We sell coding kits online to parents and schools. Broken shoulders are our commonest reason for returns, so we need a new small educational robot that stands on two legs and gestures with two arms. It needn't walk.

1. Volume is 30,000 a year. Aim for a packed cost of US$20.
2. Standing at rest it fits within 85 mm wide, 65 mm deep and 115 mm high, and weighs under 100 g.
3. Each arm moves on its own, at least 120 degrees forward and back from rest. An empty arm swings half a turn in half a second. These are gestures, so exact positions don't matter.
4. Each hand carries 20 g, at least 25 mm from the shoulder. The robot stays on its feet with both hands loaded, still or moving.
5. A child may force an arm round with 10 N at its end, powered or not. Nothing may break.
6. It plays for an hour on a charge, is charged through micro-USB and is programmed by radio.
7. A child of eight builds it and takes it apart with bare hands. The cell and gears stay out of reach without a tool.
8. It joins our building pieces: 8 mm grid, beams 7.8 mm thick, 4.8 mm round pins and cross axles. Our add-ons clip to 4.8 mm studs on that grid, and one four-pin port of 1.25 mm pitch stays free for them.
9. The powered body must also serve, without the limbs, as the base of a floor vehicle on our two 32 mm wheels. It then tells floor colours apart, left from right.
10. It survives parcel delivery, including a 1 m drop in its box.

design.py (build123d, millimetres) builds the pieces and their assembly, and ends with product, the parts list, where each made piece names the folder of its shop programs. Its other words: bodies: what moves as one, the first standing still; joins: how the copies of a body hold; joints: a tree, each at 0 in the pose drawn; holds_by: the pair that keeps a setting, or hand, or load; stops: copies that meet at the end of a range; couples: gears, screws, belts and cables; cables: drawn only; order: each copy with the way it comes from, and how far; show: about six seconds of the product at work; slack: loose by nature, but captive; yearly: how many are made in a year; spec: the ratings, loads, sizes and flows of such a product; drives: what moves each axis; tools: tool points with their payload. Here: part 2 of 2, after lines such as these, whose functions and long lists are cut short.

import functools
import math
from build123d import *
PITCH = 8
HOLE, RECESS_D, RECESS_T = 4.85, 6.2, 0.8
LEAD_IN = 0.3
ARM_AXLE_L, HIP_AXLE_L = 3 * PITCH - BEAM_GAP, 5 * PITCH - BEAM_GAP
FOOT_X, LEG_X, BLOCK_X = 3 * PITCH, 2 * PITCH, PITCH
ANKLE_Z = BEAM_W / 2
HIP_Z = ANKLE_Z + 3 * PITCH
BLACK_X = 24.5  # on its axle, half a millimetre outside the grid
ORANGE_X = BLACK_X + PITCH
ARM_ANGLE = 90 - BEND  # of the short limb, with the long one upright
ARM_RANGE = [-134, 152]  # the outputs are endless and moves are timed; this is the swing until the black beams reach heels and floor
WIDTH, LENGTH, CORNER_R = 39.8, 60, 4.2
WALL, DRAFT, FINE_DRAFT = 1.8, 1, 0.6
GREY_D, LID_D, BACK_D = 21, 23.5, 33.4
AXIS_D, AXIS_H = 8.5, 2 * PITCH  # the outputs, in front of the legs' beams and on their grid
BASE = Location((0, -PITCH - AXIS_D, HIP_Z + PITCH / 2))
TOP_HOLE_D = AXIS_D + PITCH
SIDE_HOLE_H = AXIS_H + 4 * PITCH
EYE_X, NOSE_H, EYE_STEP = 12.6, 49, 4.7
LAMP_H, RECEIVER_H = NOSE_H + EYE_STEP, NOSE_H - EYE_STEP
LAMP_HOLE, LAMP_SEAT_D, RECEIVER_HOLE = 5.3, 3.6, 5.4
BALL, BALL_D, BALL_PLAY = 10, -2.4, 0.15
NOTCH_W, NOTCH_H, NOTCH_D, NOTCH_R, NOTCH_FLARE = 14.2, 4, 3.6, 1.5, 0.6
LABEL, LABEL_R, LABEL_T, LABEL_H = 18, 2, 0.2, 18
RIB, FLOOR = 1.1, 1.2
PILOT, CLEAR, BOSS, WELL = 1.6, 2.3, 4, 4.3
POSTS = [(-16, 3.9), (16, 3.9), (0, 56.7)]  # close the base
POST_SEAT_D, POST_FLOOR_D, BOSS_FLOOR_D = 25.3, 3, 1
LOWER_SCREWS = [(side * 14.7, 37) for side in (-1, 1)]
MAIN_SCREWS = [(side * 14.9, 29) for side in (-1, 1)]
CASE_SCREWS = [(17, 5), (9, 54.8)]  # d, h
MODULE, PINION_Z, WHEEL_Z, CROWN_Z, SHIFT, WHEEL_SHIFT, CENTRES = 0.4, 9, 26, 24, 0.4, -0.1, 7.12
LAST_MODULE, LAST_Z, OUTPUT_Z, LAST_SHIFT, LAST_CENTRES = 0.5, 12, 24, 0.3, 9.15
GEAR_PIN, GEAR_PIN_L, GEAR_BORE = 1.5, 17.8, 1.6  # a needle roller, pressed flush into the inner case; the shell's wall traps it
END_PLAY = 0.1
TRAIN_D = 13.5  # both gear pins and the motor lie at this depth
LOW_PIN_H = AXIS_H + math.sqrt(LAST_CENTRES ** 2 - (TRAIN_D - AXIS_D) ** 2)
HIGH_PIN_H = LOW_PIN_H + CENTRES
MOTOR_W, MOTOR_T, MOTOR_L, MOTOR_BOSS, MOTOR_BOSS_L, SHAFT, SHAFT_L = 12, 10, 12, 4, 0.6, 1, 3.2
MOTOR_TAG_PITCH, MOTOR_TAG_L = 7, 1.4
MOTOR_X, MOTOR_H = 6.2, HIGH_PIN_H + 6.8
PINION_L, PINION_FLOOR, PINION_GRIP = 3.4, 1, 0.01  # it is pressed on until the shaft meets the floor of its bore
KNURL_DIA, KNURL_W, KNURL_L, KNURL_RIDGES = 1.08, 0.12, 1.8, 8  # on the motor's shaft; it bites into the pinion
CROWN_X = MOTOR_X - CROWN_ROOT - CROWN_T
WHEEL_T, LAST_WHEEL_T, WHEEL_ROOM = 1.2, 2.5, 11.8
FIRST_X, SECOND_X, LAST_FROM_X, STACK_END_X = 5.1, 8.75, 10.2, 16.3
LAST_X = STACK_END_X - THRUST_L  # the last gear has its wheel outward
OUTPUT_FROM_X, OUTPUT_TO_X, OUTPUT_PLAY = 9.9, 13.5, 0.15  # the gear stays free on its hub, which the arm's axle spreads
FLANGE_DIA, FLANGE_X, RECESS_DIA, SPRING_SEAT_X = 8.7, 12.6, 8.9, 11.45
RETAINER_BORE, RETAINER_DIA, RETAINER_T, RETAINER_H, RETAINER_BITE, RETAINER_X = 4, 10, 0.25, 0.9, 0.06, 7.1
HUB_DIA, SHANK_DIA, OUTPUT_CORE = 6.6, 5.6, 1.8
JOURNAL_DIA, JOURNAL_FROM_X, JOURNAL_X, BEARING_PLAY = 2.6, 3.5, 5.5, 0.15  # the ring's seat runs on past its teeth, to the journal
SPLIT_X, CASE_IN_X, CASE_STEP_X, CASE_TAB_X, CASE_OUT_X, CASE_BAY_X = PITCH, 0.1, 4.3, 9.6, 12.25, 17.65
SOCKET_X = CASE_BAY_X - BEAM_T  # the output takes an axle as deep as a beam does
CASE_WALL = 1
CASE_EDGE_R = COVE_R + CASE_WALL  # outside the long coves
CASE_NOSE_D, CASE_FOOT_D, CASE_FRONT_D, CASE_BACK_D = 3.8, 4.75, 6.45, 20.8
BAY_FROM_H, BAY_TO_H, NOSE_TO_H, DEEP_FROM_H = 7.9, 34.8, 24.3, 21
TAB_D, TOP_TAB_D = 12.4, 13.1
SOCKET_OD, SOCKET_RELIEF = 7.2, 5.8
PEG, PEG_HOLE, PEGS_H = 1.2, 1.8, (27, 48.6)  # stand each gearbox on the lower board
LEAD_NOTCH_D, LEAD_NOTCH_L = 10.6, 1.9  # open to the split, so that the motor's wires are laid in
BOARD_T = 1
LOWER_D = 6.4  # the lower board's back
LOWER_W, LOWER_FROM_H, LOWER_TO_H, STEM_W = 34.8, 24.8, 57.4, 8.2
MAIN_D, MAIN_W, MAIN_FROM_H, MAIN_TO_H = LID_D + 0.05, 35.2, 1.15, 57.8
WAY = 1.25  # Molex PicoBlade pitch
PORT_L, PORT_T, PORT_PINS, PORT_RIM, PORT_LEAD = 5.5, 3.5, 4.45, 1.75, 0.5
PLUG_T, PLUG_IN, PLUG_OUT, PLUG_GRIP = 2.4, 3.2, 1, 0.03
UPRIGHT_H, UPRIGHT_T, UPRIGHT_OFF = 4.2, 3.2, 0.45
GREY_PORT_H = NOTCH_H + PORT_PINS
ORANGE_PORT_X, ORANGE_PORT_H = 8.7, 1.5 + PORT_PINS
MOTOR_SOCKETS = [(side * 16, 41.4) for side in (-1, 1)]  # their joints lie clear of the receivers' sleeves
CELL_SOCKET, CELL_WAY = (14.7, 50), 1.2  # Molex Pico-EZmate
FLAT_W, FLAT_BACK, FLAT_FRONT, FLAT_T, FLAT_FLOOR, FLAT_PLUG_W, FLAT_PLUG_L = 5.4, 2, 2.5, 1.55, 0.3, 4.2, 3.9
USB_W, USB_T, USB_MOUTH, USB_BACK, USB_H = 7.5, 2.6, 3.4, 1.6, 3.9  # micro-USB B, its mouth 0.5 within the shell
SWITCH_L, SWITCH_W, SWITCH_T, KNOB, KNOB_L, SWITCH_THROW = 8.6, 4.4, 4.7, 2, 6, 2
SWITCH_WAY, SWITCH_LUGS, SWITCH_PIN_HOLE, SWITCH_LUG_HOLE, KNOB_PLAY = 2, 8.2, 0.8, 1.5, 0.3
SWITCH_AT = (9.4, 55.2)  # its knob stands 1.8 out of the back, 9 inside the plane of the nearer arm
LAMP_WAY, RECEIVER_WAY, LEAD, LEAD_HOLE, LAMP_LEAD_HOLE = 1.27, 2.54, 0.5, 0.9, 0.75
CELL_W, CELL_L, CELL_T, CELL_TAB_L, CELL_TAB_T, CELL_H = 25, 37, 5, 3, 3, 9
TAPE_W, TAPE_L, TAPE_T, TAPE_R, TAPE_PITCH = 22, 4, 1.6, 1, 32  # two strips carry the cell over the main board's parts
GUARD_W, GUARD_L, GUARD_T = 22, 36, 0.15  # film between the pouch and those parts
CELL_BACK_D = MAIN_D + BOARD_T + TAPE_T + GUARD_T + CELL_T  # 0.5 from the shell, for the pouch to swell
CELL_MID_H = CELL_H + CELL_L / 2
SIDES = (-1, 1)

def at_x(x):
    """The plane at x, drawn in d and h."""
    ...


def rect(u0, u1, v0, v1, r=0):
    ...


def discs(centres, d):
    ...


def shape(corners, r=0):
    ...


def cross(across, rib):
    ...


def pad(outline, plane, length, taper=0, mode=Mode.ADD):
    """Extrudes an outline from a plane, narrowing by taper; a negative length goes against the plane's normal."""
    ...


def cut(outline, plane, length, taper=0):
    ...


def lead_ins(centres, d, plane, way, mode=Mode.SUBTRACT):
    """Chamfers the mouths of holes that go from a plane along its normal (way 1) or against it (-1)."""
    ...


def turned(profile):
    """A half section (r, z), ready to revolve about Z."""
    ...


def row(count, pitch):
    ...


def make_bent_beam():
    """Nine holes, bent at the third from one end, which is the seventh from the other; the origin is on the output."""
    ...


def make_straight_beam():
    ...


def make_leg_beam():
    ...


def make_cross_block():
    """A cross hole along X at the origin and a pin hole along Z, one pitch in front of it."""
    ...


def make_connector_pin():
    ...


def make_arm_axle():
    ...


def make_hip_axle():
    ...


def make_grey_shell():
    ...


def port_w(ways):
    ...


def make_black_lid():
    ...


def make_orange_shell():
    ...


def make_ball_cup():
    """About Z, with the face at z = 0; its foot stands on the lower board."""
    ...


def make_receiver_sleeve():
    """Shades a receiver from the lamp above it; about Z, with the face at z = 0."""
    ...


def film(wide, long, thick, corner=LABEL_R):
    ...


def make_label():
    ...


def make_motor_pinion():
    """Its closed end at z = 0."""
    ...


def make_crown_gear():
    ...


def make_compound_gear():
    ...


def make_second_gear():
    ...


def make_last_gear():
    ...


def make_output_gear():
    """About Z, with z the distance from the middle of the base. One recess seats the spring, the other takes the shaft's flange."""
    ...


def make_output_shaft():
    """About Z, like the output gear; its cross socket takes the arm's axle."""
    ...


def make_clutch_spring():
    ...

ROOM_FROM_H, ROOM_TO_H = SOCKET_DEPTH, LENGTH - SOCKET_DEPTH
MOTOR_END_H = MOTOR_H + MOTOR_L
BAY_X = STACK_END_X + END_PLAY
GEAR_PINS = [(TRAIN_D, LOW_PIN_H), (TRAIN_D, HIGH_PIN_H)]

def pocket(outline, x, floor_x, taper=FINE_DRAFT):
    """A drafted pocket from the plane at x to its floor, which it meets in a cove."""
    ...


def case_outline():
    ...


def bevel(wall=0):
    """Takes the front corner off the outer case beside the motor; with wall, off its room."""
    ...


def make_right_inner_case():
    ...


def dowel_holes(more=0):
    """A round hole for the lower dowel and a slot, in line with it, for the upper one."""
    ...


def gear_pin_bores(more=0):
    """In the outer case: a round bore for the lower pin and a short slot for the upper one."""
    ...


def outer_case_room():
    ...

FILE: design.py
@functools.cache
def make_right_outer_case():
    outside, thrust, output = at_x(CASE_BAY_X), at_x(OUTPUT_TO_X + END_PLAY), [(AXIS_D, AXIS_H)]
    notch_top = ROOM_TO_H - CASE_WALL - 0.1
    with BuildPart() as part:
        pad(case_outline(), at_x(SPLIT_X), CASE_BAY_X - SPLIT_X, FINE_DRAFT)
        for from_h, to_h in ((0, BAY_FROM_H + 0.2), (BAY_TO_H, LENGTH)):
            add(pocket(rect(0, GREY_D + 2, from_h, to_h), CASE_BAY_X, CASE_OUT_X), mode=Mode.SUBTRACT)
        fillet(part.faces().sort_by(Axis.X)[-1].edges().sort_by(SortBy.LENGTH)[-1], CASE_EDGE_R)
        add(pocket(rect(TAB_D, GREY_D + 2, 0, BAY_FROM_H + 0.2), CASE_BAY_X, CASE_TAB_X), mode=Mode.SUBTRACT)
        cut(rect(0, TOP_TAB_D, ROOM_TO_H, LENGTH), at_x(CASE_OUT_X), CASE_TAB_X - CASE_OUT_X)
        bevel()
        pad(discs([(TOP_HOLE_D, SIDE_HOLE_H)], SOCKET_OD + 0.6), at_x(CASE_OUT_X), CASE_BAY_X - CASE_OUT_X, DRAFT)
        for h in PEGS_H:
            pad(shape([(CASE_FRONT_D + 0.5, h - PEG / 2), (CASE_FRONT_D + 0.5, h + PEG / 2), (LOWER_D - BOARD_T, h + PEG / 2), (LOWER_D - BOARD_T - LEAD_IN, h + PEG / 2 - LEAD_IN),
                       (LOWER_D - BOARD_T - LEAD_IN, h - PEG / 2 + LEAD_IN), (LOWER_D - BOARD_T, h - PEG / 2)][::-1]), at_x(SPLIT_X), PEG)
        add(outer_case_room(), mode=Mode.SUBTRACT)
        with BuildSketch(mode=Mode.PRIVATE) as bearing:  # the shaft's flange runs on its end; it is cut away round the last wheel
            add(discs(output, FLANGE_DIA))
            add(discs(GEAR_PINS[:1], WHEEL_ROOM + 1), mode=Mode.SUBTRACT)
        pad(bearing.sketch, thrust, BAY_X - OUTPUT_TO_X)
        cut(discs(output, HUB_DIA + BEARING_PLAY), outside, SPLIT_X - CASE_BAY_X)
        lead_ins(output, HUB_DIA + BEARING_PLAY, thrust, 1)
        for bore in gear_pin_bores():
            cut(bore, outside, SPLIT_X - CASE_BAY_X)
        with Locations(outside), Locations((TOP_HOLE_D, SIDE_HOLE_H)):
            CounterSinkHole(HOLE / 2, HOLE / 2 + LEAD_IN, CASE_BAY_X - CASE_OUT_X, 90)
        cut(discs(CASE_SCREWS, CLEAR), at_x(SPLIT_X), CASE_TAB_X - SPLIT_X)
        cut(dowel_holes(), at_x(SPLIT_X), CASE_TAB_X - SPLIT_X)
        cut(rect(0, LEAD_NOTCH_D, notch_top - LEAD_NOTCH_L, notch_top, 0.3), at_x(CASE_OUT_X), SPLIT_X - CASE_OUT_X, FINE_DRAFT)
    return part.part


def mirrored(right):
    with BuildPart() as part:
        add(right)
        mirror(about=Plane.YZ, mode=Mode.REPLACE)
    return part.part


def make_left_inner_case():
    return mirrored(make_right_inner_case())


def make_left_outer_case():
    return mirrored(make_right_outer_case())


# ================================================================ Boards, drawn in x and h (the main board from behind)
def lower_board_outline():
    half, stem, gap = LOWER_W / 2, STEM_W / 2, BOSS / 2 + 0.6
    notch = POSTS[2][1] - BOSS / 2 - 0.5
    with BuildSketch(mode=Mode.PRIVATE) as s:
        Polygon((-stem, NOTCH_H + 1.4), (stem, NOTCH_H + 1.4), (stem, LOWER_FROM_H), (half, LOWER_FROM_H), (half, LOWER_TO_H), (gap, LOWER_TO_H), (gap, notch),
                (-gap, notch), (-gap, LOWER_TO_H), (-half, LOWER_TO_H), (-half, LOWER_FROM_H), (-stem, LOWER_FROM_H), align=None)
        corners = list(s.vertices())
        fillet([v for v in corners if abs(v.X) > half - 1], 2.6)
        fillet([v for v in s.vertices() if abs(v.X) < stem + 1], 0.8)
    return s.sketch


def peg_holes():
    return [(side * (SPLIT_X + PEG / 2), h) for side in SIDES for h in PEGS_H]


def make_lower_board():
    with BuildPart() as part:
        pad(lower_board_outline(), Plane.XY, BOARD_T)
        for centres, d in ((LOWER_SCREWS, CLEAR - 0.1), (peg_holes(), PEG_HOLE),
                           ([(side * EYE_X, LAMP_H + k) for side in SIDES for k in row(4, LAMP_WAY)], LAMP_LEAD_HOLE),
                           ([(side * EYE_X, RECEIVER_H + k) for side in SIDES for k in row(2, RECEIVER_WAY)], LEAD_HOLE),
                           ([(x, h + k) for x, h in MOTOR_SOCKETS for k in row(2, WAY)], PORT_LEAD),
                           ([(k, GREY_PORT_H) for k in row(4, WAY)], PORT_LEAD)):
            cut(discs(centres, d), Plane.XY, BOARD_T)
    return part.part


def main_board_outline():
    half, gap = MAIN_W / 2, WELL / 2 + RIB + 0.25
    x, h = ORANGE_PORT_X + port_w(4) / 2, POSTS[1][1] + gap
    top, notch = MAIN_TO_H, POSTS[2][1] - gap
    with BuildSketch(mode=Mode.PRIVATE) as s:
        Polygon((-x, MAIN_FROM_H), (x, MAIN_FROM_H), (x, h), (half, h), (half, top), (gap, top), (gap, notch),
                (-gap, notch), (-gap, top), (-half, top), (-half, h), (-x, h), align=None)
        fillet([v for v in s.vertices() if abs(v.X) > half - 1 and v.Y > LENGTH / 2], 2.8)
        fillet([v for v in s.vertices() if v.Y < LENGTH / 2 or abs(v.X) < gap + 1], 0.6)
    return s.sketch


def make_main_board():
    with BuildPart() as part:
        pad(main_board_outline(), Plane.XY, BOARD_T)
        for centres, d in ((MAIN_SCREWS, CLEAR - 0.1),
                           ([(side * ORANGE_PORT_X + k, ORANGE_PORT_H) for side in SIDES for k in row(4, WAY)], PORT_LEAD),
                           ([(k - SWITCH_AT[0], SWITCH_AT[1]) for k in row(3, SWITCH_WAY)], SWITCH_PIN_HOLE),
                           ([(k - SWITCH_AT[0], SWITCH_AT[1]) for k in row(2, SWITCH_LUGS)], SWITCH_LUG_HOLE)):
            cut(discs(centres, d), Plane.XY, BOARD_T)
    return part.part


# ================================================================ Bought parts
def make_motor():
    """The can, its face at z = 0 and its shaft along +Z."""
    with BuildPart() as part:
        with BuildSketch():
            Circle(MOTOR_W / 2)
            Rectangle(MOTOR_W, MOTOR_T, mode=Mode.INTERSECT)
        extrude(amount=-MOTOR_L)
        chamfer(part.faces().sort_by(Axis.Z)[-1].edges(), LEAD_IN)
        pad(discs([(0, 0)], MOTOR_BOSS), Plane.XY, MOTOR_BOSS_L)
        for x in row(2, MOTOR_TAG_PITCH):
            pad(rect(x - 0.15, x + 0.15, -0.7, 0.7), Plane.XY.offset(-MOTOR_L), -MOTOR_TAG_L)
        cut(discs([(0, 0)], SHAFT + 0.04), Plane.XY.offset(MOTOR_BOSS_L), -MOTOR_L)
    return part.part


def make_motor_shaft():
    with BuildPart() as part:
        pad(discs([(0, 0)], SHAFT), Plane.XY.offset(SHAFT_L), MOTOR_BOSS_L + 0.05 - MOTOR_L - SHAFT_L)
        with BuildSketch(Plane.XY.offset(SHAFT_L - LEAD_IN)):
            with PolarLocations((KNURL_DIA - KNURL_W) / 2, KNURL_RIDGES):
                Circle(KNURL_W / 2)
        extrude(amount=-KNURL_L)
    return part.part


def make_gear_pin():
    with BuildPart() as part:
        pad(discs([(0, 0)], GEAR_PIN), Plane.XY, GEAR_PIN_L)
        chamfer(part.edges().filter_by(GeomType.CIRCLE), 0.15)
    return part.part


def make_retainer():
    """A push-on ring: its flat rim lies under z = 0, and its cone bites the shaft. Its slits are left out"""
    bore, cone, rim_r = (RETAINER_BORE - RETAINER_BITE) / 2, RETAINER_BORE / 2 + 0.6, RETAINER_DIA / 2
    with BuildPart() as part:
        revolve(turned([(bore, -RETAINER_H), (cone + 0.1, -RETAINER_T), (rim_r, -RETAINER_T), (rim_r, 0), (cone, 0), (bore, 1.4 * RETAINER_T - RETAINER_H)]), Axis.Z)
    return part.part


def make_ball():
    with BuildPart() as part:
        Sphere(BALL / 2)
    return part.part


def make_screw(length):
    with BuildPart() as part:
        revolve(turned([(0, -length), (0.2, -length), (1, 1.6 - length), (1, 0), (1.9, 0), (1.9, 0.95), (1.3, 1.66), (0, 1.66)]), Axis.Z)
        cut(cross(2, 0.5), Plane.XY.offset(1.66), -1)
    return part.part


def leaded(dia, height, ways, pitch, lead_l):
    """A domed lamp or phototransistor, its flange on z = 0 and its leads in a row along Y."""
    with BuildPart() as part:
        pad(discs([(0, 0)], dia), Plane.XY, height - dia / 2)
        with Locations((0, 0, height - dia / 2)):
            Sphere(dia / 2, arc_size1=0, align=None)
        pad(discs([(0, 0)], dia + 0.8), Plane.XY, 1)
        for y in row(ways, pitch):
            pad(rect(-LEAD / 2, LEAD / 2, y - LEAD / 2, y + LEAD / 2), Plane.XY, -lead_l)
    return part.part


def make_lamp():
    return leaded(5, 8.6, 4, LAMP_WAY, LOWER_D + 0.6 - LAMP_SEAT_D)


def make_receiver():
    return leaded(3, 4.5, 2, RECEIVER_WAY, BOARD_T + 0.6)


def plug_outline(ways, grip=0):
    """A plug's section, with its key."""
    with BuildSketch(mode=Mode.PRIVATE) as s:
        Rectangle(port_w(ways) - 1.1 + grip, PLUG_T + grip)
        with Locations((0, PLUG_T / 2)):
            Rectangle(1, 0.4)
    return s.sketch


def port_mouth():
    """On a lying socket: the plane of its mouth, looking out."""
    return Plane(origin=(0, -PORT_PINS, PORT_T / 2), x_dir=(1, 0, 0), z_dir=(0, -1, 0))


def make_port(ways):
    """A lying socket: its leads at the origin, its mouth toward -Y."""
    with BuildPart() as part:
        pad(rect(-port_w(ways) / 2, port_w(ways) / 2, -PORT_PINS, PORT_L - PORT_PINS), Plane.XY, PORT_T)
        cut(plug_outline(ways), port_mouth(), -PLUG_IN)
        pad(discs([(x, 0) for x in row(ways, WAY)], 0.35), Plane.XY, -BOARD_T - 0.8)
    return part.part


def upright_mouth():
    return Plane.XY.offset(UPRIGHT_H).moved(Pos(0, UPRIGHT_OFF))


def make_motor_socket():
    with BuildPart() as part:
        pad(rect(-port_w(2) / 2, port_w(2) / 2, UPRIGHT_OFF - UPRIGHT_T / 2, UPRIGHT_OFF + UPRIGHT_T / 2), Plane.XY, UPRIGHT_H)
        cut(plug_outline(2), upright_mouth(), -PLUG_IN)
        pad(discs([(x, 0) for x in row(2, WAY)], 0.35), Plane.XY, -BOARD_T - 0.8)
    return part.part


def make_plug(ways):
    """Its shoulder at z = 0; the wires leave along +Z."""
    with BuildPart() as part:
        pad(plug_outline(ways, PLUG_GRIP), Plane.XY, 0.1 - PLUG_IN)
        pad(rect(-port_w(ways) / 2, port_w(ways) / 2, -UPRIGHT_T / 2, UPRIGHT_T / 2), Plane.XY, PLUG_OUT)
    return part.part


def flat_plug_outline(grip=0):
    """The cell's plug from above; its corners at the wires' end are stepped in, which keys it."""
    half, front = (FLAT_PLUG_W + grip) / 2, -FLAT_FRONT
    with BuildSketch(mode=Mode.PRIVATE) as s:
        add(rect(-half, half, front + 0.6 - grip / 2, front + FLAT_PLUG_L + grip / 2))
        add(rect(0.3 - half, half - 0.3, front, 0))
    return s.sketch


def make_cell_socket():
    """A flat socket that takes its plug from above; the wires leave toward -Y."""
    with BuildPart() as part:
        pad(rect(-FLAT_W / 2, FLAT_W / 2, -FLAT_FRONT, FLAT_BACK), Plane.XY, FLAT_T - 0.15)
        cut(flat_plug_outline(), Plane.XY.offset(FLAT_FLOOR), FLAT_T)
    return part.part


def make_cell_plug():
    with BuildPart() as part:
        pad(flat_plug_outline(PLUG_GRIP), Plane.XY.offset(FLAT_FLOOR), FLAT_T - FLAT_FLOOR)
    return part.part


def make_usb_socket():
    """Micro-USB B, its mouth toward -Y."""
    def section(inset):
        w, t = USB_W / 2 - inset, USB_T - inset
        return shape([(0.9 - w, inset), (w - 0.9, inset), (w, inset + 0.9), (w, t), (-w, t), (-w, inset + 0.9)], 0.2)
    mouth = Plane.XZ.offset(USB_MOUTH)
    with BuildPart() as part:
        pad(section(0), mouth, -USB_MOUTH - USB_BACK)
        cut(section(0.3), mouth, -3.6)
        pad(rect(-2.5, 2.5, 1.4, 2), mouth.offset(-0.8), -3)
    return part.part


def make_switch():
    """An upright slide switch; its knob slides along X."""
    room, slot = KNOB + SWITCH_THROW / 2, (KNOB + SWITCH_THROW) / 2 + 0.1
    with BuildPart() as part:
        pad(rect(-SWITCH_L / 2, SWITCH_L / 2, -SWITCH_W / 2, SWITCH_W / 2), Plane.XY, SWITCH_T)
        pad(discs([(x, 0) for x in row(3, SWITCH_WAY)], LEAD), Plane.XY, -BOARD_T - 0.8)
        for x in row(2, SWITCH_LUGS):
            pad(rect(x - 0.15, x + 0.15, -0.6, 0.6), Plane.XY, -BOARD_T - 0.8)
        cut(rect(-room, room, 0.5 - SWITCH_W / 2, SWITCH_W / 2 - 0.5), Plane.XY.offset(SWITCH_T - 0.45), -KNOB - 0.1)
        cut(rect(-slot, slot, -KNOB / 2 - 0.1, KNOB / 2 + 0.1), Plane.XY.offset(SWITCH_T), -KNOB)
    return part.part


def make_switch_knob():
    """Switched on."""
    x, top = SWITCH_THROW / 2, Plane.XY.offset(SWITCH_T - 0.5)
    with BuildPart() as part:
        pad(rect(x - KNOB, x + KNOB, 0.55 - SWITCH_W / 2, SWITCH_W / 2 - 0.55), top, -KNOB)
        pad(rect(x - KNOB / 2, x + KNOB / 2, -KNOB / 2, KNOB / 2), top, KNOB_L + 0.5)
        chamfer(part.faces().sort_by(Axis.Z)[-1].edges(), LEAD_IN)
    return part.part


def make_cell():
    """A pouch cell with its protection circuit taped over its upper end; its back at z = 0."""
    with BuildPart() as part:
        pad(rect(-CELL_W / 2, CELL_W / 2, 0, CELL_L), Plane.XY, CELL_T)
        fillet(part.edges().filter_by(Axis.Y), 1.5)
        pad(rect(1.5 - CELL_W / 2, CELL_W / 2 - 1.5, CELL_L, CELL_L + CELL_TAB_L), Plane.XY, CELL_TAB_T)
    return part.part


def make_cell_tape():
    return film(TAPE_W, TAPE_L, TAPE_T, TAPE_R)


def make_cell_guard():
    return film(GUARD_W, GUARD_L, GUARD_T)


# ================================================================ Places
def across(side, x, d, h, angle=0, way=1):
    """In the base: Z outward on that side (way -1: inward), X at an angle from d toward h."""
    a = math.radians(angle)
    return BASE * Plane(origin=(side * x, d, h), x_dir=(0, math.cos(a), math.sin(a)), z_dir=(side * way, 0, 0)).location


def forward(x, d, h):
    """In the base: Z toward the face, Y up."""
    return BASE * Plane(origin=(x, d, h), x_dir=(1, 0, 0), z_dir=(0, -1, 0)).location


def backward(x, d, h):
    """In the base: Z toward the back, Y up."""
    return BASE * Plane(origin=(x, d, h), x_dir=(-1, 0, 0), z_dir=(0, 1, 0)).location


def upright(x, y, z):
    """In the figure: Z to the right, Y up."""
    return Plane(origin=(x, y, z), x_dir=(0, 1, 0), z_dir=(1, 0, 0)).location


def meshed(angle, teeth, toward, mate_teeth):
    """How a mate that lies toward that direction must stand to mesh with a gear at this angle."""
    return toward + 180 - (180 - teeth * (toward - angle)) / mate_teeth


LAST_ANGLE = meshed(ARM_ANGLE, OUTPUT_Z, math.degrees(math.atan2(LOW_PIN_H - AXIS_H, TRAIN_D - AXIS_D)), LAST_Z)
SECOND_ANGLE = meshed(LAST_ANGLE, WHEEL_Z, 90, PINION_Z)
FIRST_ANGLE = meshed(SECOND_ANGLE, WHEEL_Z, -90, PINION_Z)
CROWN_ANGLE = meshed(FIRST_ANGLE, WHEEL_Z, 90, PINION_Z)
ROTOR_ANGLE = math.radians((CROWN_ANGLE - 90) * CROWN_Z / PINION_Z)


def motor_place(side, x_dir=(0, 1, 0)):
    return BASE * Plane(origin=(side * MOTOR_X, TRAIN_D, MOTOR_H), x_dir=x_dir, z_dir=(0, 0, -1)).location


def pinion_place(side):
    return motor_place(side, (side * math.cos(ROTOR_ANGLE), math.sin(ROTOR_ANGLE), 0)) * Pos(0, 0, SHAFT_L + PINION_FLOOR) * Rot(X=180)


def arm_place(side, x, along=0):
    return BASE * upright(side * x, AXIS_D, AXIS_H) * Rot(Z=ARM_ANGLE) * Pos(along, 0)


def point(x, d, h):
    """A point of the base, in the figure."""
    return list((BASE * Pos(x, d, h)).position)


LOWER_FACE, MAIN_FACE = LOWER_D - BOARD_T, MAIN_D + BOARD_T
GREY_PORT = forward(0, LOWER_FACE, GREY_PORT_H)
ORANGE_PORTS = [backward(side * ORANGE_PORT_X, MAIN_FACE, ORANGE_PORT_H) for side in SIDES]
MOTOR_PORTS = [backward(x, LOWER_D, h) * Rot(Z=-90 * side) for side, (x, h) in zip(SIDES, MOTOR_SOCKETS)]
CELL_PORT = backward(CELL_SOCKET[0], MAIN_FACE, CELL_SOCKET[1]) * Rot(Z=90)
SWITCH_PLACE = backward(SWITCH_AT[0], MAIN_FACE, SWITCH_AT[1])

if __name__ == "__main__":
    bent, straight, leg, block, pin, arm_axle = make_bent_beam(), make_straight_beam(), make_leg_beam(), make_cross_block(), make_connector_pin(), make_arm_axle()
    motor, shaft, gear_pin, pinion, crown = make_motor(), make_motor_shaft(), make_gear_pin(), make_motor_pinion(), make_crown_gear()
    compound_gear, second_gear, last_gear, output_gear = make_compound_gear(), make_second_gear(), make_last_gear(), make_output_gear()
    output_shaft, spring, retainer, tape = make_output_shaft(), make_clutch_spring(), make_retainer(), make_cell_tape()
    sleeve, lamp, receiver, port, motor_socket = make_receiver_sleeve(), make_lamp(), make_receiver(), make_port(4), make_motor_socket()
    plug, small_plug, short_screw, screw, long_screw = make_plug(4), make_plug(2), make_screw(5), make_screw(6), make_screw(10)
    assembly = Compound(children=[
        BASE * make_grey_shell(),  # Grey shell-1
        BASE * make_black_lid(),  # Black lid-1
        BASE * make_orange_shell(),  # Orange shell-1
        forward(0, 0, LABEL_H) * make_label(),  # Label-1
        forward(0, BALL_D, NOSE_H) * make_ball(),  # Caster ball-1
        backward(0, 0, NOSE_H) * make_ball_cup(),  # Ball cup-1
        *[backward(side * EYE_X, 0, RECEIVER_H) * sleeve for side in SIDES],  # Receiver sleeve
        forward(0, LOWER_D, 0) * make_lower_board(),  # Lower board-1
        *[forward(side * EYE_X, LAMP_SEAT_D, LAMP_H) * lamp for side in SIDES],  # Lamp
        *[forward(side * EYE_X, LOWER_FACE, RECEIVER_H) * receiver for side in SIDES],  # Receiver
        *[place * port for place in (GREY_PORT, *ORANGE_PORTS)],  # Port
        *[place * port_mouth().location * plug for place in (GREY_PORT, ORANGE_PORTS[1])],  # Link plug
        *[place * motor_socket for place in MOTOR_PORTS],  # Motor socket
        *[place * upright_mouth().location * small_plug for place in MOTOR_PORTS],  # Lead plug
        CELL_PORT * make_cell_plug(),  # Cell plug-1
        backward(0, MAIN_D, 0) * make_main_board(),  # Main board-1
        backward(0, MAIN_FACE, USB_H) * make_usb_socket(),  # USB socket-1
        CELL_PORT * make_cell_socket(),  # Cell socket-1
        SWITCH_PLACE * make_switch(),  # Switch-1
        SWITCH_PLACE * make_switch_knob(),  # Switch knob-1
        forward(0, CELL_BACK_D, CELL_H) * make_cell(),  # Cell-1
        *[backward(0, MAIN_FACE, CELL_MID_H + k) * tape for k in row(2, TAPE_PITCH)],  # Cell tape
        forward(0, CELL_BACK_D - CELL_T, CELL_MID_H) * make_cell_guard(),  # Cell guard-1
        BASE * make_left_inner_case(),  # Left inner case-1
        BASE * make_left_outer_case(),  # Left outer case-1
        BASE * make_right_inner_case(),  # Right inner case-1
        BASE * make_right_outer_case(),  # Right outer case-1
        *[motor_place(side) * motor for side in SIDES],  # Motor
        *[motor_place(side) * shaft for side in SIDES],  # Motor shaft
        *[pinion_place(side) * pinion for side in SIDES],  # Motor pinion
        *[across(side, CASE_IN_X, d, h) * gear_pin for side in SIDES for d, h in GEAR_PINS],  # Gear pin
        *[across(side, CROWN_X, TRAIN_D, HIGH_PIN_H, CROWN_ANGLE) * crown for side in SIDES],  # Crown gear
        *[across(side, FIRST_X, TRAIN_D, LOW_PIN_H, FIRST_ANGLE) * compound_gear for side in SIDES],  # Compound gear
        *[across(side, SECOND_X, TRAIN_D, HIGH_PIN_H, SECOND_ANGLE) * second_gear for side in SIDES],  # Second gear
        *[across(side, LAST_X, TRAIN_D, LOW_PIN_H, LAST_ANGLE, -1) * last_gear for side in SIDES],  # Last gear
        *[across(side, 0, AXIS_D, AXIS_H, ARM_ANGLE) * output_gear for side in SIDES],  # Output gear
        *[across(side, 0, AXIS_D, AXIS_H, ARM_ANGLE) * output_shaft for side in SIDES],  # Output shaft
        *[across(side, RETAINER_X, AXIS_D, AXIS_H) * spring for side in SIDES],  # Clutch spring
        *[across(side, RETAINER_X, AXIS_D, AXIS_H) * retainer for side in SIDES],  # Retainer
        *[across(side, CASE_TAB_X, d, h) * screw for side in SIDES for d, h in CASE_SCREWS],  # Screw
        *[forward(x, MAIN_D, h) * screw for x, h in MAIN_SCREWS],  # Screw
        *[backward(x, LOWER_D, h) * short_screw for x, h in LOWER_SCREWS],  # Short screw
        *[backward(x, POST_SEAT_D, h) * long_screw for x, h in POSTS],  # Long screw
        *[arm_place(side, SOCKET_X + ARM_AXLE_L / 2) * arm_axle for side in SIDES],  # Arm axle
        *[arm_place(side, BLACK_X) * bent for side in SIDES],  # Bent beam
        *[arm_place(side, ORANGE_X, -2 * PITCH) * straight for side in SIDES],  # Straight beam
        *[upright(side * FOOT_X, 0, ANKLE_Z) * straight for side in SIDES],  # Straight beam
        *[upright(side * LEG_X, 0, ANKLE_Z) * leg for side in SIDES],  # Leg beam
        *[Location((side * BLOCK_X, 0, HIP_Z)) * block for side in SIDES],  # Cross block
        upright(0, 0, HIP_Z) * make_hip_axle(),  # Hip axle-1
        *[arm_place(side, BLACK_X + PITCH / 2, -PITCH) * pin for side in SIDES],  # Connector pin
        *[upright(side * (LEG_X + PITCH / 2), y, ANKLE_Z) * pin for side in SIDES for y in (-PITCH, 0)],  # Connector pin
        *[Location((side * BLOCK_X, -PITCH, HIP_Z + PITCH / 2), 90) * pin for side in SIDES],  # Connector pin
    ])


# ================================================================ The product
def wire(d, finish, points, first, last):
    """A wire through points of the figure; it leaves the first and reaches the last in the given directions."""
    ways = [first, *(((Vector(b) - Vector(a)).normalized() + (Vector(c) - Vector(b)).normalized()).normalized() for a, b, c in zip(points, points[1:], points[2:])), last]
    return {"d": d, "finish": finish, "through": [["base", list(p), list(w)] for p, w in zip(points, ways)]}


def link_wire(k):
    """Wire k of the lead that hangs between the legs: the middle of the bundle, and the step from wire to wire."""
    loop = [(point(0, LOWER_FACE - PORT_T / 2, NOTCH_H - PLUG_OUT), (WAY, 0, 0)), ((-0.3, -13.5, 26), (1.2, 0, 0)), ((-0.3, -15.5, 16), (1.1, 0, 0.1)),
            ((2.5, -15.5, 8.5), (0.3, 0.6, 0.9)), ((6.3, -10, 6.5), (-0.6, 0.2, 0.9)), ((8.6, -3.5, 9.5), (-0.7, -0.4, 0.7)), ((10, 3, 14), (-0.7, -0.6, 0.5)), ((9.2, 8.8, 23), (-1.1, -0.3, 0)),
            (point(ORANGE_PORT_X, MAIN_FACE + PORT_T / 2, ORANGE_PORT_H - PORT_PINS - PLUG_OUT), (-WAY, 0, 0))]
    return wire(0.9, "dark green plastic", [Vector(p) + Vector(step) * k for p, step in loop], (0, 0, -1), (0, 0, 1))

def motor_wire(side, k, finish):
    """From a motor's tag through the notch of its case to its plug, with a loop to lift the plug by; k is -1 for the front tag and 1 for the rear one."""
    x, h = MOTOR_SOCKETS[1]
    x, tag, out = x - UPRIGHT_OFF, MOTOR_END_H + MOTOR_TAG_L, LEAD_NOTCH_D - 1.1 + k * 0.4
    inside = [(MOTOR_X, TRAIN_D + k * MOTOR_TAG_PITCH / 2, tag), *([(8, 13, tag + 0.3)] if k > 0 else []), (10.9, out + (k > 0) * 0.2, tag + 0.2)]
    outside = [(13.2, out, tag - 0.2), (14.3 - k * 0.35, out, 48), (13.6 - k * 0.35, 11.2 + k * 0.2, 44.6), (13.3 - k * 0.35, 14.6, 43), (14.3 - k * 0.2, 17 + k * 0.4, 42 - k * 0.3),
               (x, 15, h - k * WAY / 2), (x, LOWER_D + UPRIGHT_H + PLUG_OUT, h - k * WAY / 2)]
    return wire(0.6, finish, [point(side * a, b, c) for a, b, c in inside + outside], (side, 0, 0) if k < 0 else (side * 0.4, -1, 0), (0, -1, 0))


def cell_wire(k, finish):
    """Wire k of the cell's lead, in an open bow from the protection circuit to the plug."""
    x, h = CELL_SOCKET
    top, d = CELL_H + CELL_L + CELL_TAB_L, CELL_BACK_D - CELL_TAB_T / 2
    low, step = MAIN_FACE + (FLAT_FLOOR + FLAT_T) / 2, k * CELL_WAY
    points = [(-9 - step, d, top), (-5.5, d, top + 2.6 + k * 0.85), (0, d - 2, top + 2.2 + k * 0.9), (6, low + 0.3, h + 0.4 + step), (x - FLAT_FRONT, low, h + step)]
    return wire(0.8, finish, [point(*p) for p in points], (0, 0, 1), (1, 0, 0))


def moulded(folder, material, finish):
    return {"folder": folder, "material": material, "finish": finish}


def bought(name, finish, material, grams):
    return {"bought": name, "finish": finish, "material": material, "grams": grams}


def drive_train(name, n, side):
    """Bodies, joints and couples of one arm, from its output back to its motor."""
    stages = [("last gear", f"Last gear-{n}", LOW_PIN_H, -OUTPUT_Z / LAST_Z), ("second gear", f"Second gear-{n}", HIGH_PIN_H, -WHEEL_Z / PINION_Z),
              ("first gear", f"Compound gear-{n}", LOW_PIN_H, -WHEEL_Z / PINION_Z), ("crown gear", f"Crown gear-{n}", HIGH_PIN_H, -WHEEL_Z / PINION_Z)]
    arm, rotor = f"{name} arm", f"{name} rotor"
    bodies = {arm: [f"{piece}-{n}" for piece in ("Output shaft", "Output gear", "Clutch spring", "Retainer", "Arm axle", "Bent beam", "Straight beam", "Connector pin")], rotor: [f"Motor shaft-{n}", f"Motor pinion-{n}"]}
    joints = [{"name": arm, "type": "hinge", "on": "base", "moves": arm, "at": point(side * CASE_BAY_X, AXIS_D, AXIS_H), "axis": [1, 0, 0], "range": ARM_RANGE},
              {"name": rotor, "type": "hinge", "on": "base", "moves": rotor, "at": point(side * MOTOR_X, TRAIN_D, MOTOR_H), "axis": [0, 0, side]}]
    couples, before = [], (arm, f"Output gear-{n}")
    for stage, copy, h, ratio in stages:
        stage = f"{name} {stage}"
        bodies[stage] = [copy]
        joints.append({"name": stage, "type": "hinge", "on": "base", "moves": stage, "at": point(side * SPLIT_X, TRAIN_D, h), "axis": [1, 0, 0]})
        couples.append({"follows": stage, "drive": before[0], "ratio": ratio, "between": [copy, before[1]]})
        before = stage, copy
    couples.append({"follows": rotor, "drive": before[0], "ratio": CROWN_Z / PINION_Z, "between": [f"Motor pinion-{n}", before[1]]})
    return bodies, joints, couples


def put(copies, way=None, travel=30):
    return {"put": copies, "from": way, "travel": travel} if way else {"put": copies}


def gearbox_steps(name, n, side):
    out, inward = [side, 0, 0], [-side, 0, 0]
    return [{"group": f"{name} motor", "steps": [put([f"Motor-{n}", f"Motor shaft-{n}"]), put([f"Motor pinion-{n}"], DOWN, 8)]},
            {"group": f"{name} clutch", "steps": [put([f"Output shaft-{n}"]), *(put([f"{piece}-{n}"], inward, 12) for piece in ("Output gear", "Clutch spring", "Retainer"))]},
            {"group": f"{name} gearbox", "steps": [
                put([f"{name.title()} inner case-1"]), put([f"Gear pin-{2 * n - 1}", f"Gear pin-{2 * n}"], out, 15), put([f"Crown gear-{n}"], out, 20), put([f"@{name} motor"], out, 20),
                put([f"Compound gear-{n}"], out, 15), put([f"Second gear-{n}"], out, 15), put([f"@{name} clutch"], out, 20), put([f"Last gear-{n}"], out, 15),
                put([f"{name.title()} outer case-1"], out, 15), put([f"Screw-{2 * n - 1}", f"Screw-{2 * n}"], out, 15)]}]


def leg_steps(name, n, side):
    out = [side, 0, 0]
    return {"group": f"{name} leg", "steps": [put([f"Leg beam-{n}"]), put([f"Connector pin-{2 * n + 1}", f"Connector pin-{2 * n + 2}"], out, 12), put([f"Straight beam-{n + 2}"], out, 12)]}


def arm_steps(n, side):
    out = [side, 0, 0]
    return [put([f"Arm axle-{n}"], out, 12), put([f"Bent beam-{n}"], out, 20), put([f"Connector pin-{n}"], out, 12), put([f"Straight beam-{n}"], out, 12)]


FRONT, BEHIND, DOWN, UP = [0, -1, 0], [0, 1, 0], [0, 0, -1], [0, 0, 1]
HANDS = [("left", 1, -1), ("right", 2, 1)]
TRAINS = [drive_train(*hand) for hand in HANDS]
POM, MOTOR, SWITCH = "acetal (POM)", "brushed DC motor N10 12 x 10 x 12, knurled shaft, 3.7 V, 15000 rpm, 1.35 mN m and 0.6 A stalled", "slide switch SS12D07VG6, SPDT, 6 mm knob, 50 V 0.5 A"

product = {
    "name": "Coding robot, alien build",
    "yearly": 30000,
    "pieces": {
        "Grey shell": moulded("grey_shell", "ABS", "#4b4f57 plastic"),
        "Black lid": moulded("black_lid", "ABS", "black plastic"),
        "Orange shell": moulded("orange_shell", "ABS", "#e8500f plastic"),
        "Label": {"folder": "label", "material": "PET", "finish": "white plastic"},
        "Ball cup": moulded("ball_cup", POM, "black plastic"),
        "Receiver sleeve": moulded("receiver_sleeve", "ABS", "black plastic"),
        "Left inner case": moulded("left_inner_case", "ABS", "#b8231a plastic"),
        "Left outer case": moulded("left_outer_case", "ABS", "#b8231a plastic"),
        "Right inner case": moulded("right_inner_case", "ABS", "#b8231a plastic"),
        "Right outer case": moulded("right_outer_case", "ABS", "#b8231a plastic"),
        "Motor pinion": moulded("motor_pinion", POM, "white plastic"),
        "Crown gear": moulded("crown_gear", POM, "white plastic"),
        "Compound gear": moulded("compound_gear", POM, "white plastic"),
        "Second gear": moulded("second_gear", POM, "white plastic"),
        "Last gear": moulded("last_gear", POM, "white plastic"),
        "Output gear": moulded("output_gear", POM, "white plastic"),
        "Output shaft": moulded("output_shaft", POM, "white plastic"),
        "Clutch spring": {"folder": "clutch_spring", "material": "spring steel", "finish": "steel"},
        "Bent beam": moulded("bent_beam", "ABS", "#16161b plastic"),
        "Straight beam": moulded("straight_beam", "ABS", "#ee6c18 plastic"),
        "Leg beam": moulded("leg_beam", "ABS", "#efece2 plastic"),
        "Cross block": moulded("cross_block", "ABS", "#dcdcda plastic"),
        "Connector pin": moulded("connector_pin", POM, "black plastic"),
        "Arm axle": moulded("arm_axle", POM, "grey plastic"),
        "Hip axle": moulded("hip_axle", POM, "grey plastic"),
        "Lower board": {"folder": "lower_board", "material": "FR4", "finish": "red plastic"},
        "Main board": {"folder": "main_board", "material": "FR4", "finish": "red plastic"},
        "Cell tape": {"folder": "cell_tape", "material": "foam", "finish": "white foam"},
        "Cell guard": {"folder": "cell_guard", "material": "PET", "finish": "white plastic"},
        "Caster ball": {"bought": "BALL 10", "finish": "chrome"},
        "Gear pin": bought("needle roller DIN 5402, 1.5 x 17.8, hardened and ground", "steel", "steel", 0.25),
        "Retainer": bought("push-on retaining ring for a 4 mm shaft, 4 x 10 x 0.25", "blackened steel", "spring steel", 0.13),
        "Short screw": {"bought": "TAPPING 2x5"},
        "Screw": {"bought": "TAPPING 2x6"},
        "Long screw": {"bought": "TAPPING 2x10"},
        "Motor": bought(MOTOR, "zinc steel", "steel", 4.2),
        "Motor shaft": bought(MOTOR, "steel", "steel", 0.1),
        "Lamp": bought("RGB LED 5 mm, common anode, diffused, 3.2 V 20 mA", "white plastic", "epoxy", 0.3),
        "Receiver": bought("phototransistor 3 mm TEPT4400", "dark grey plastic", "epoxy", 0.15),
        "Port": bought("socket Molex PicoBlade 53048-0410, 4 way, 1 A", "white plastic", "PA6", 0.2),
        "Cell socket": bought("socket Molex Pico-EZmate 78171-0003, 3 way, 2 A", "black plastic", "PA6", 0.05),
        "Cell plug": bought("keyed plug Molex Pico-EZmate 78172-0003, 3 way, 2 A", "black plastic", "PA6", 0.03),
        "Motor socket": bought("socket Molex PicoBlade 53047-0210, 2 way, 1 A", "white plastic", "PA6", 0.1),
        "Link plug": bought("keyed plug Molex PicoBlade 51021-0400, 4 way, 1 A", "white plastic", "PA6", 0.15),
        "Lead plug": bought("keyed plug Molex PicoBlade 51021-0200, 2 way, 1 A", "white plastic", "PA6", 0.1),
        "USB socket": bought("micro-USB B socket Molex 105017-0001, 5 V", "nickel", "steel", 0.3),
        "Switch": bought(SWITCH, "nickel", "steel", 0.4),
        "Switch knob": bought(SWITCH, "black plastic", "PA6", 0.06),
        "Cell": bought("lithium-polymer cell 502540, 3.7 V 500 mAh, with protection circuit, and a 10k NTC thermistor on a third lead", "aluminium", "aluminium", 10),
    },
    "bodies": {"base": [], **TRAINS[0][0], **TRAINS[1][0], "ball": ["Caster ball-1"], "knob": ["Switch knob-1"]},
    "joins": [
        ["Label-1", "Grey shell-1", "glue"], ["Cell guard-1", "Cell-1", "glue"],  # label, guard and tape are self-adhesive
        *[[f"Cell tape-{n}", copy, "glue"] for n in (1, 2) for copy in ("Main board-1", "Cell guard-1")],
        *[[copy, "Lower board-1", "solder"] for copy in ("Lamp-1", "Lamp-2", "Receiver-1", "Receiver-2", "Port-1", "Motor socket-1", "Motor socket-2")],
        *[[copy, "Main board-1", "solder"] for copy in ("Port-2", "Port-3", "Cell socket-1", "USB socket-1", "Switch-1")],
        ["Link plug-1", "Port-1", "press"], ["Link plug-2", "Port-3", "press"], ["Cell plug-1", "Cell socket-1", "press"],
        *[join for name, n, side in HANDS for join in (
            [f"Lead plug-{n}", f"Motor socket-{n}", "press"], [f"Motor pinion-{n}", f"Motor shaft-{n}", "press"],
            *[[f"Gear pin-{2 * n - k}", f"{name.title()} inner case-1", "press"] for k in (1, 0)],
            [f"Retainer-{n}", f"Output shaft-{n}", "press"], [f"Arm axle-{n}", f"Output shaft-{n}", "press"], [f"Bent beam-{n}", f"Arm axle-{n}", "press"],
            [f"Connector pin-{n}", f"Bent beam-{n}", "snap"], [f"Connector pin-{n}", f"Straight beam-{n}", "snap"],
            *[[f"Connector pin-{2 * n + k}", beam_copy, "snap"] for k in (1, 2) for beam_copy in (f"Leg beam-{n}", f"Straight beam-{n + 2}")],
            [f"Leg beam-{n}", "Hip axle-1", "press"], [f"Cross block-{n}", "Hip axle-1", "press"],
            *[[f"Connector pin-{n + 6}", copy, "snap"] for copy in (f"Cross block-{n}", f"{name.title()} inner case-1", f"{name.title()} outer case-1")])],
    ],
    "joints": [
        *TRAINS[0][1], *TRAINS[1][1],
        # The ball rolls without end, every way
        {"name": "caster", "type": "ball", "on": "base", "moves": "ball", "at": point(0, BALL_D, NOSE_H), "axis": [0, 1, 0], "range": [-90, 90], "slack": True},
        {"name": "power", "type": "slide", "on": "base", "moves": "knob", "at": point(SWITCH_AT[0], MAIN_FACE + SWITCH_T, SWITCH_AT[1]), "axis": [1, 0, 0],
         "range": [0, SWITCH_THROW], "holds_by": ["Switch knob-1", "Switch-1"]},
    ],
    "stops": [{"joint": "power", "at": at, "between": ["Switch knob-1", "Switch-1"]} for at in (0, SWITCH_THROW)],
    "couples": [*TRAINS[0][2], *TRAINS[1][2]],
    # The driver chops a motor at 0.5 A, where it gives 1.1 mN m: x 128.6 x 0.6 is 0.085 N m. The controller reads the current and ends a stall after a second.
    # The rated torque takes 0.2 A. Running light a motor turns 14000 rpm: / 128.6 is 650 degrees a second.
    # There is no brake: an idle motor coasts, so that an arm can be turned by hand. Forced against its motor, an arm slips its clutch.
    "drives": [{"joint": f"{name} arm", "by": [f"Motor-{n}", f"Motor shaft-{n}"], "rated": 0.028, "peak": 0.085, "speed": 650, "brake": False} for name, n, side in HANDS],
    "tools": [{"on": f"Straight beam-{n}", "at": list(arm_place(side, ORANGE_X, -4 * PITCH).position), "payload_kg": 0.02} for name, n, side in HANDS],
    # Rails. VBUS: 5 V, 0.32 A, from the USB socket past a clamping diode to the charger, which gives the cell 250 mA, and through a diode to the regulator.
    # VSYS: the cell, 3.7 V, through its 2 A plug, a 1.5 A fuse and the MOSFET that the switch works: 1.05 A at most.
    # +3V3: the main board's regulator, 60 mA, for processor, radio, USB bridge and its ESD array; it takes from the cell only while there is no USB.
    # VPORT: VSYS behind a limiter of 0.83 to 0.98 A, for both ports. The green lead carries it, ground, clock and data to the lower board.
    # A Zener diode on that board holds it under 5.7 V when an arm that is turned by hand drives its motor.
    # A DRV8411 there drives each motor through its red and black pair; the controller ramps the two so that they take 0.7 A together.
    # +4V5: a charge pump, 45 mA, for the lamps. The ATtiny1626 works the driver, each lamp and the buzzer, and reads receivers and shunts.
    # There are no encoders, brakes or fans. The switch on the back is the stop: it cuts VSYS, and with it both drives.
    "cables": [
        *[link_wire(k) for k in row(4, 1)],
        *[motor_wire(side, k, finish) for side in SIDES for k, finish in ((-1, "red plastic"), (1, "black plastic"))],
        cell_wire(-1, "red plastic"), cell_wire(0, "black plastic"), cell_wire(1, "white plastic"),
    ],
    # Gearboxes and cell are stood on their boards and plugged in on the bench, before the boards go into the shells. Gears and clutch get silicone grease.
    "order": [
        *gearbox_steps(*HANDS[0]), *gearbox_steps(*HANDS[1]),
        {"group": "lower board", "steps": [put(["Lower board-1"]), put(["Lamp-1", "Lamp-2", "Receiver-1", "Receiver-2", "Port-1"], FRONT, 10), put(["Motor socket-1", "Motor socket-2"], BEHIND, 10)]},
        {"group": "chassis", "steps": [put(["@lower board"]), put(["@left gearbox"], BEHIND, 10), put(["@right gearbox"], BEHIND, 10), put(["Lead plug-1", "Lead plug-2"], BEHIND, 20)]},
        {"group": "main board", "steps": [put(["Main board-1"]), put(["Port-2", "Port-3", "Cell socket-1", "USB socket-1"], BEHIND, 10), put(["Switch-1", "Switch knob-1"], BEHIND, 10),
                                          put(["Cell tape-1", "Cell tape-2"], BEHIND, 10), put(["Cell guard-1"], BEHIND, 10), put(["Cell-1"], BEHIND, 10), put(["Cell plug-1"], BEHIND, 12)]},
        {"group": "orange half", "steps": [put(["Orange shell-1"]), put(["@main board"], FRONT, 15), put(["Screw-5", "Screw-6"], FRONT, 15)]},
        leg_steps(*HANDS[0]), leg_steps(*HANDS[1]),
        {"group": "legs", "steps": [put(["Hip axle-1"]), put(["Cross block-1"], [-1, 0, 0], 20), put(["Cross block-2"], [1, 0, 0], 20), put(["@left leg"], [-1, 0, 0], 12), put(["@right leg"], [1, 0, 0], 12),
                                    put(["Connector pin-7", "Connector pin-8"], UP, 12)]},
        put(["Grey shell-1"]), put(["Caster ball-1"], BEHIND, 35), put(["Ball cup-1", "Receiver sleeve-1", "Receiver sleeve-2"], BEHIND), put(["@chassis"], BEHIND, 35),
        put(["Short screw-1", "Short screw-2"], BEHIND),
        put(["Black lid-1"], BEHIND, 10), put(["@orange half"], BEHIND, 10), put(["Long screw-1", "Long screw-2", "Long screw-3"], BEHIND, 25), put(["Label-1"], FRONT, 10),
        put(["Link plug-1", "Link plug-2"], DOWN, 12), put(["@legs"], DOWN, 12),
        *arm_steps(1, -1), *arm_steps(2, 1),
    ],
    "show": [
        {"light": True, "seconds": 0.5},
        {"move": {"left arm": 75, "right arm": -75}, "seconds": 1},
        {"move": {"left arm": -75, "right arm": 75}, "seconds": 1.4},
        {"move": {"left arm": -90, "right arm": -90}, "seconds": 1.2},
        {"move": {"left arm": 90, "right arm": 90}, "seconds": 1.4},
        {"move": {"left arm": 0, "right arm": 0}, "seconds": 1},
    ],
    "spec": {"grams": 90, "size": [72.8, 57, 104.2], "volts": 3.7, "watts": 1.6, "run_hours": 1,
             "loads": [{"joint": f"{name} arm", "newton_metres": 0.15} for name, n, side in HANDS]},
}
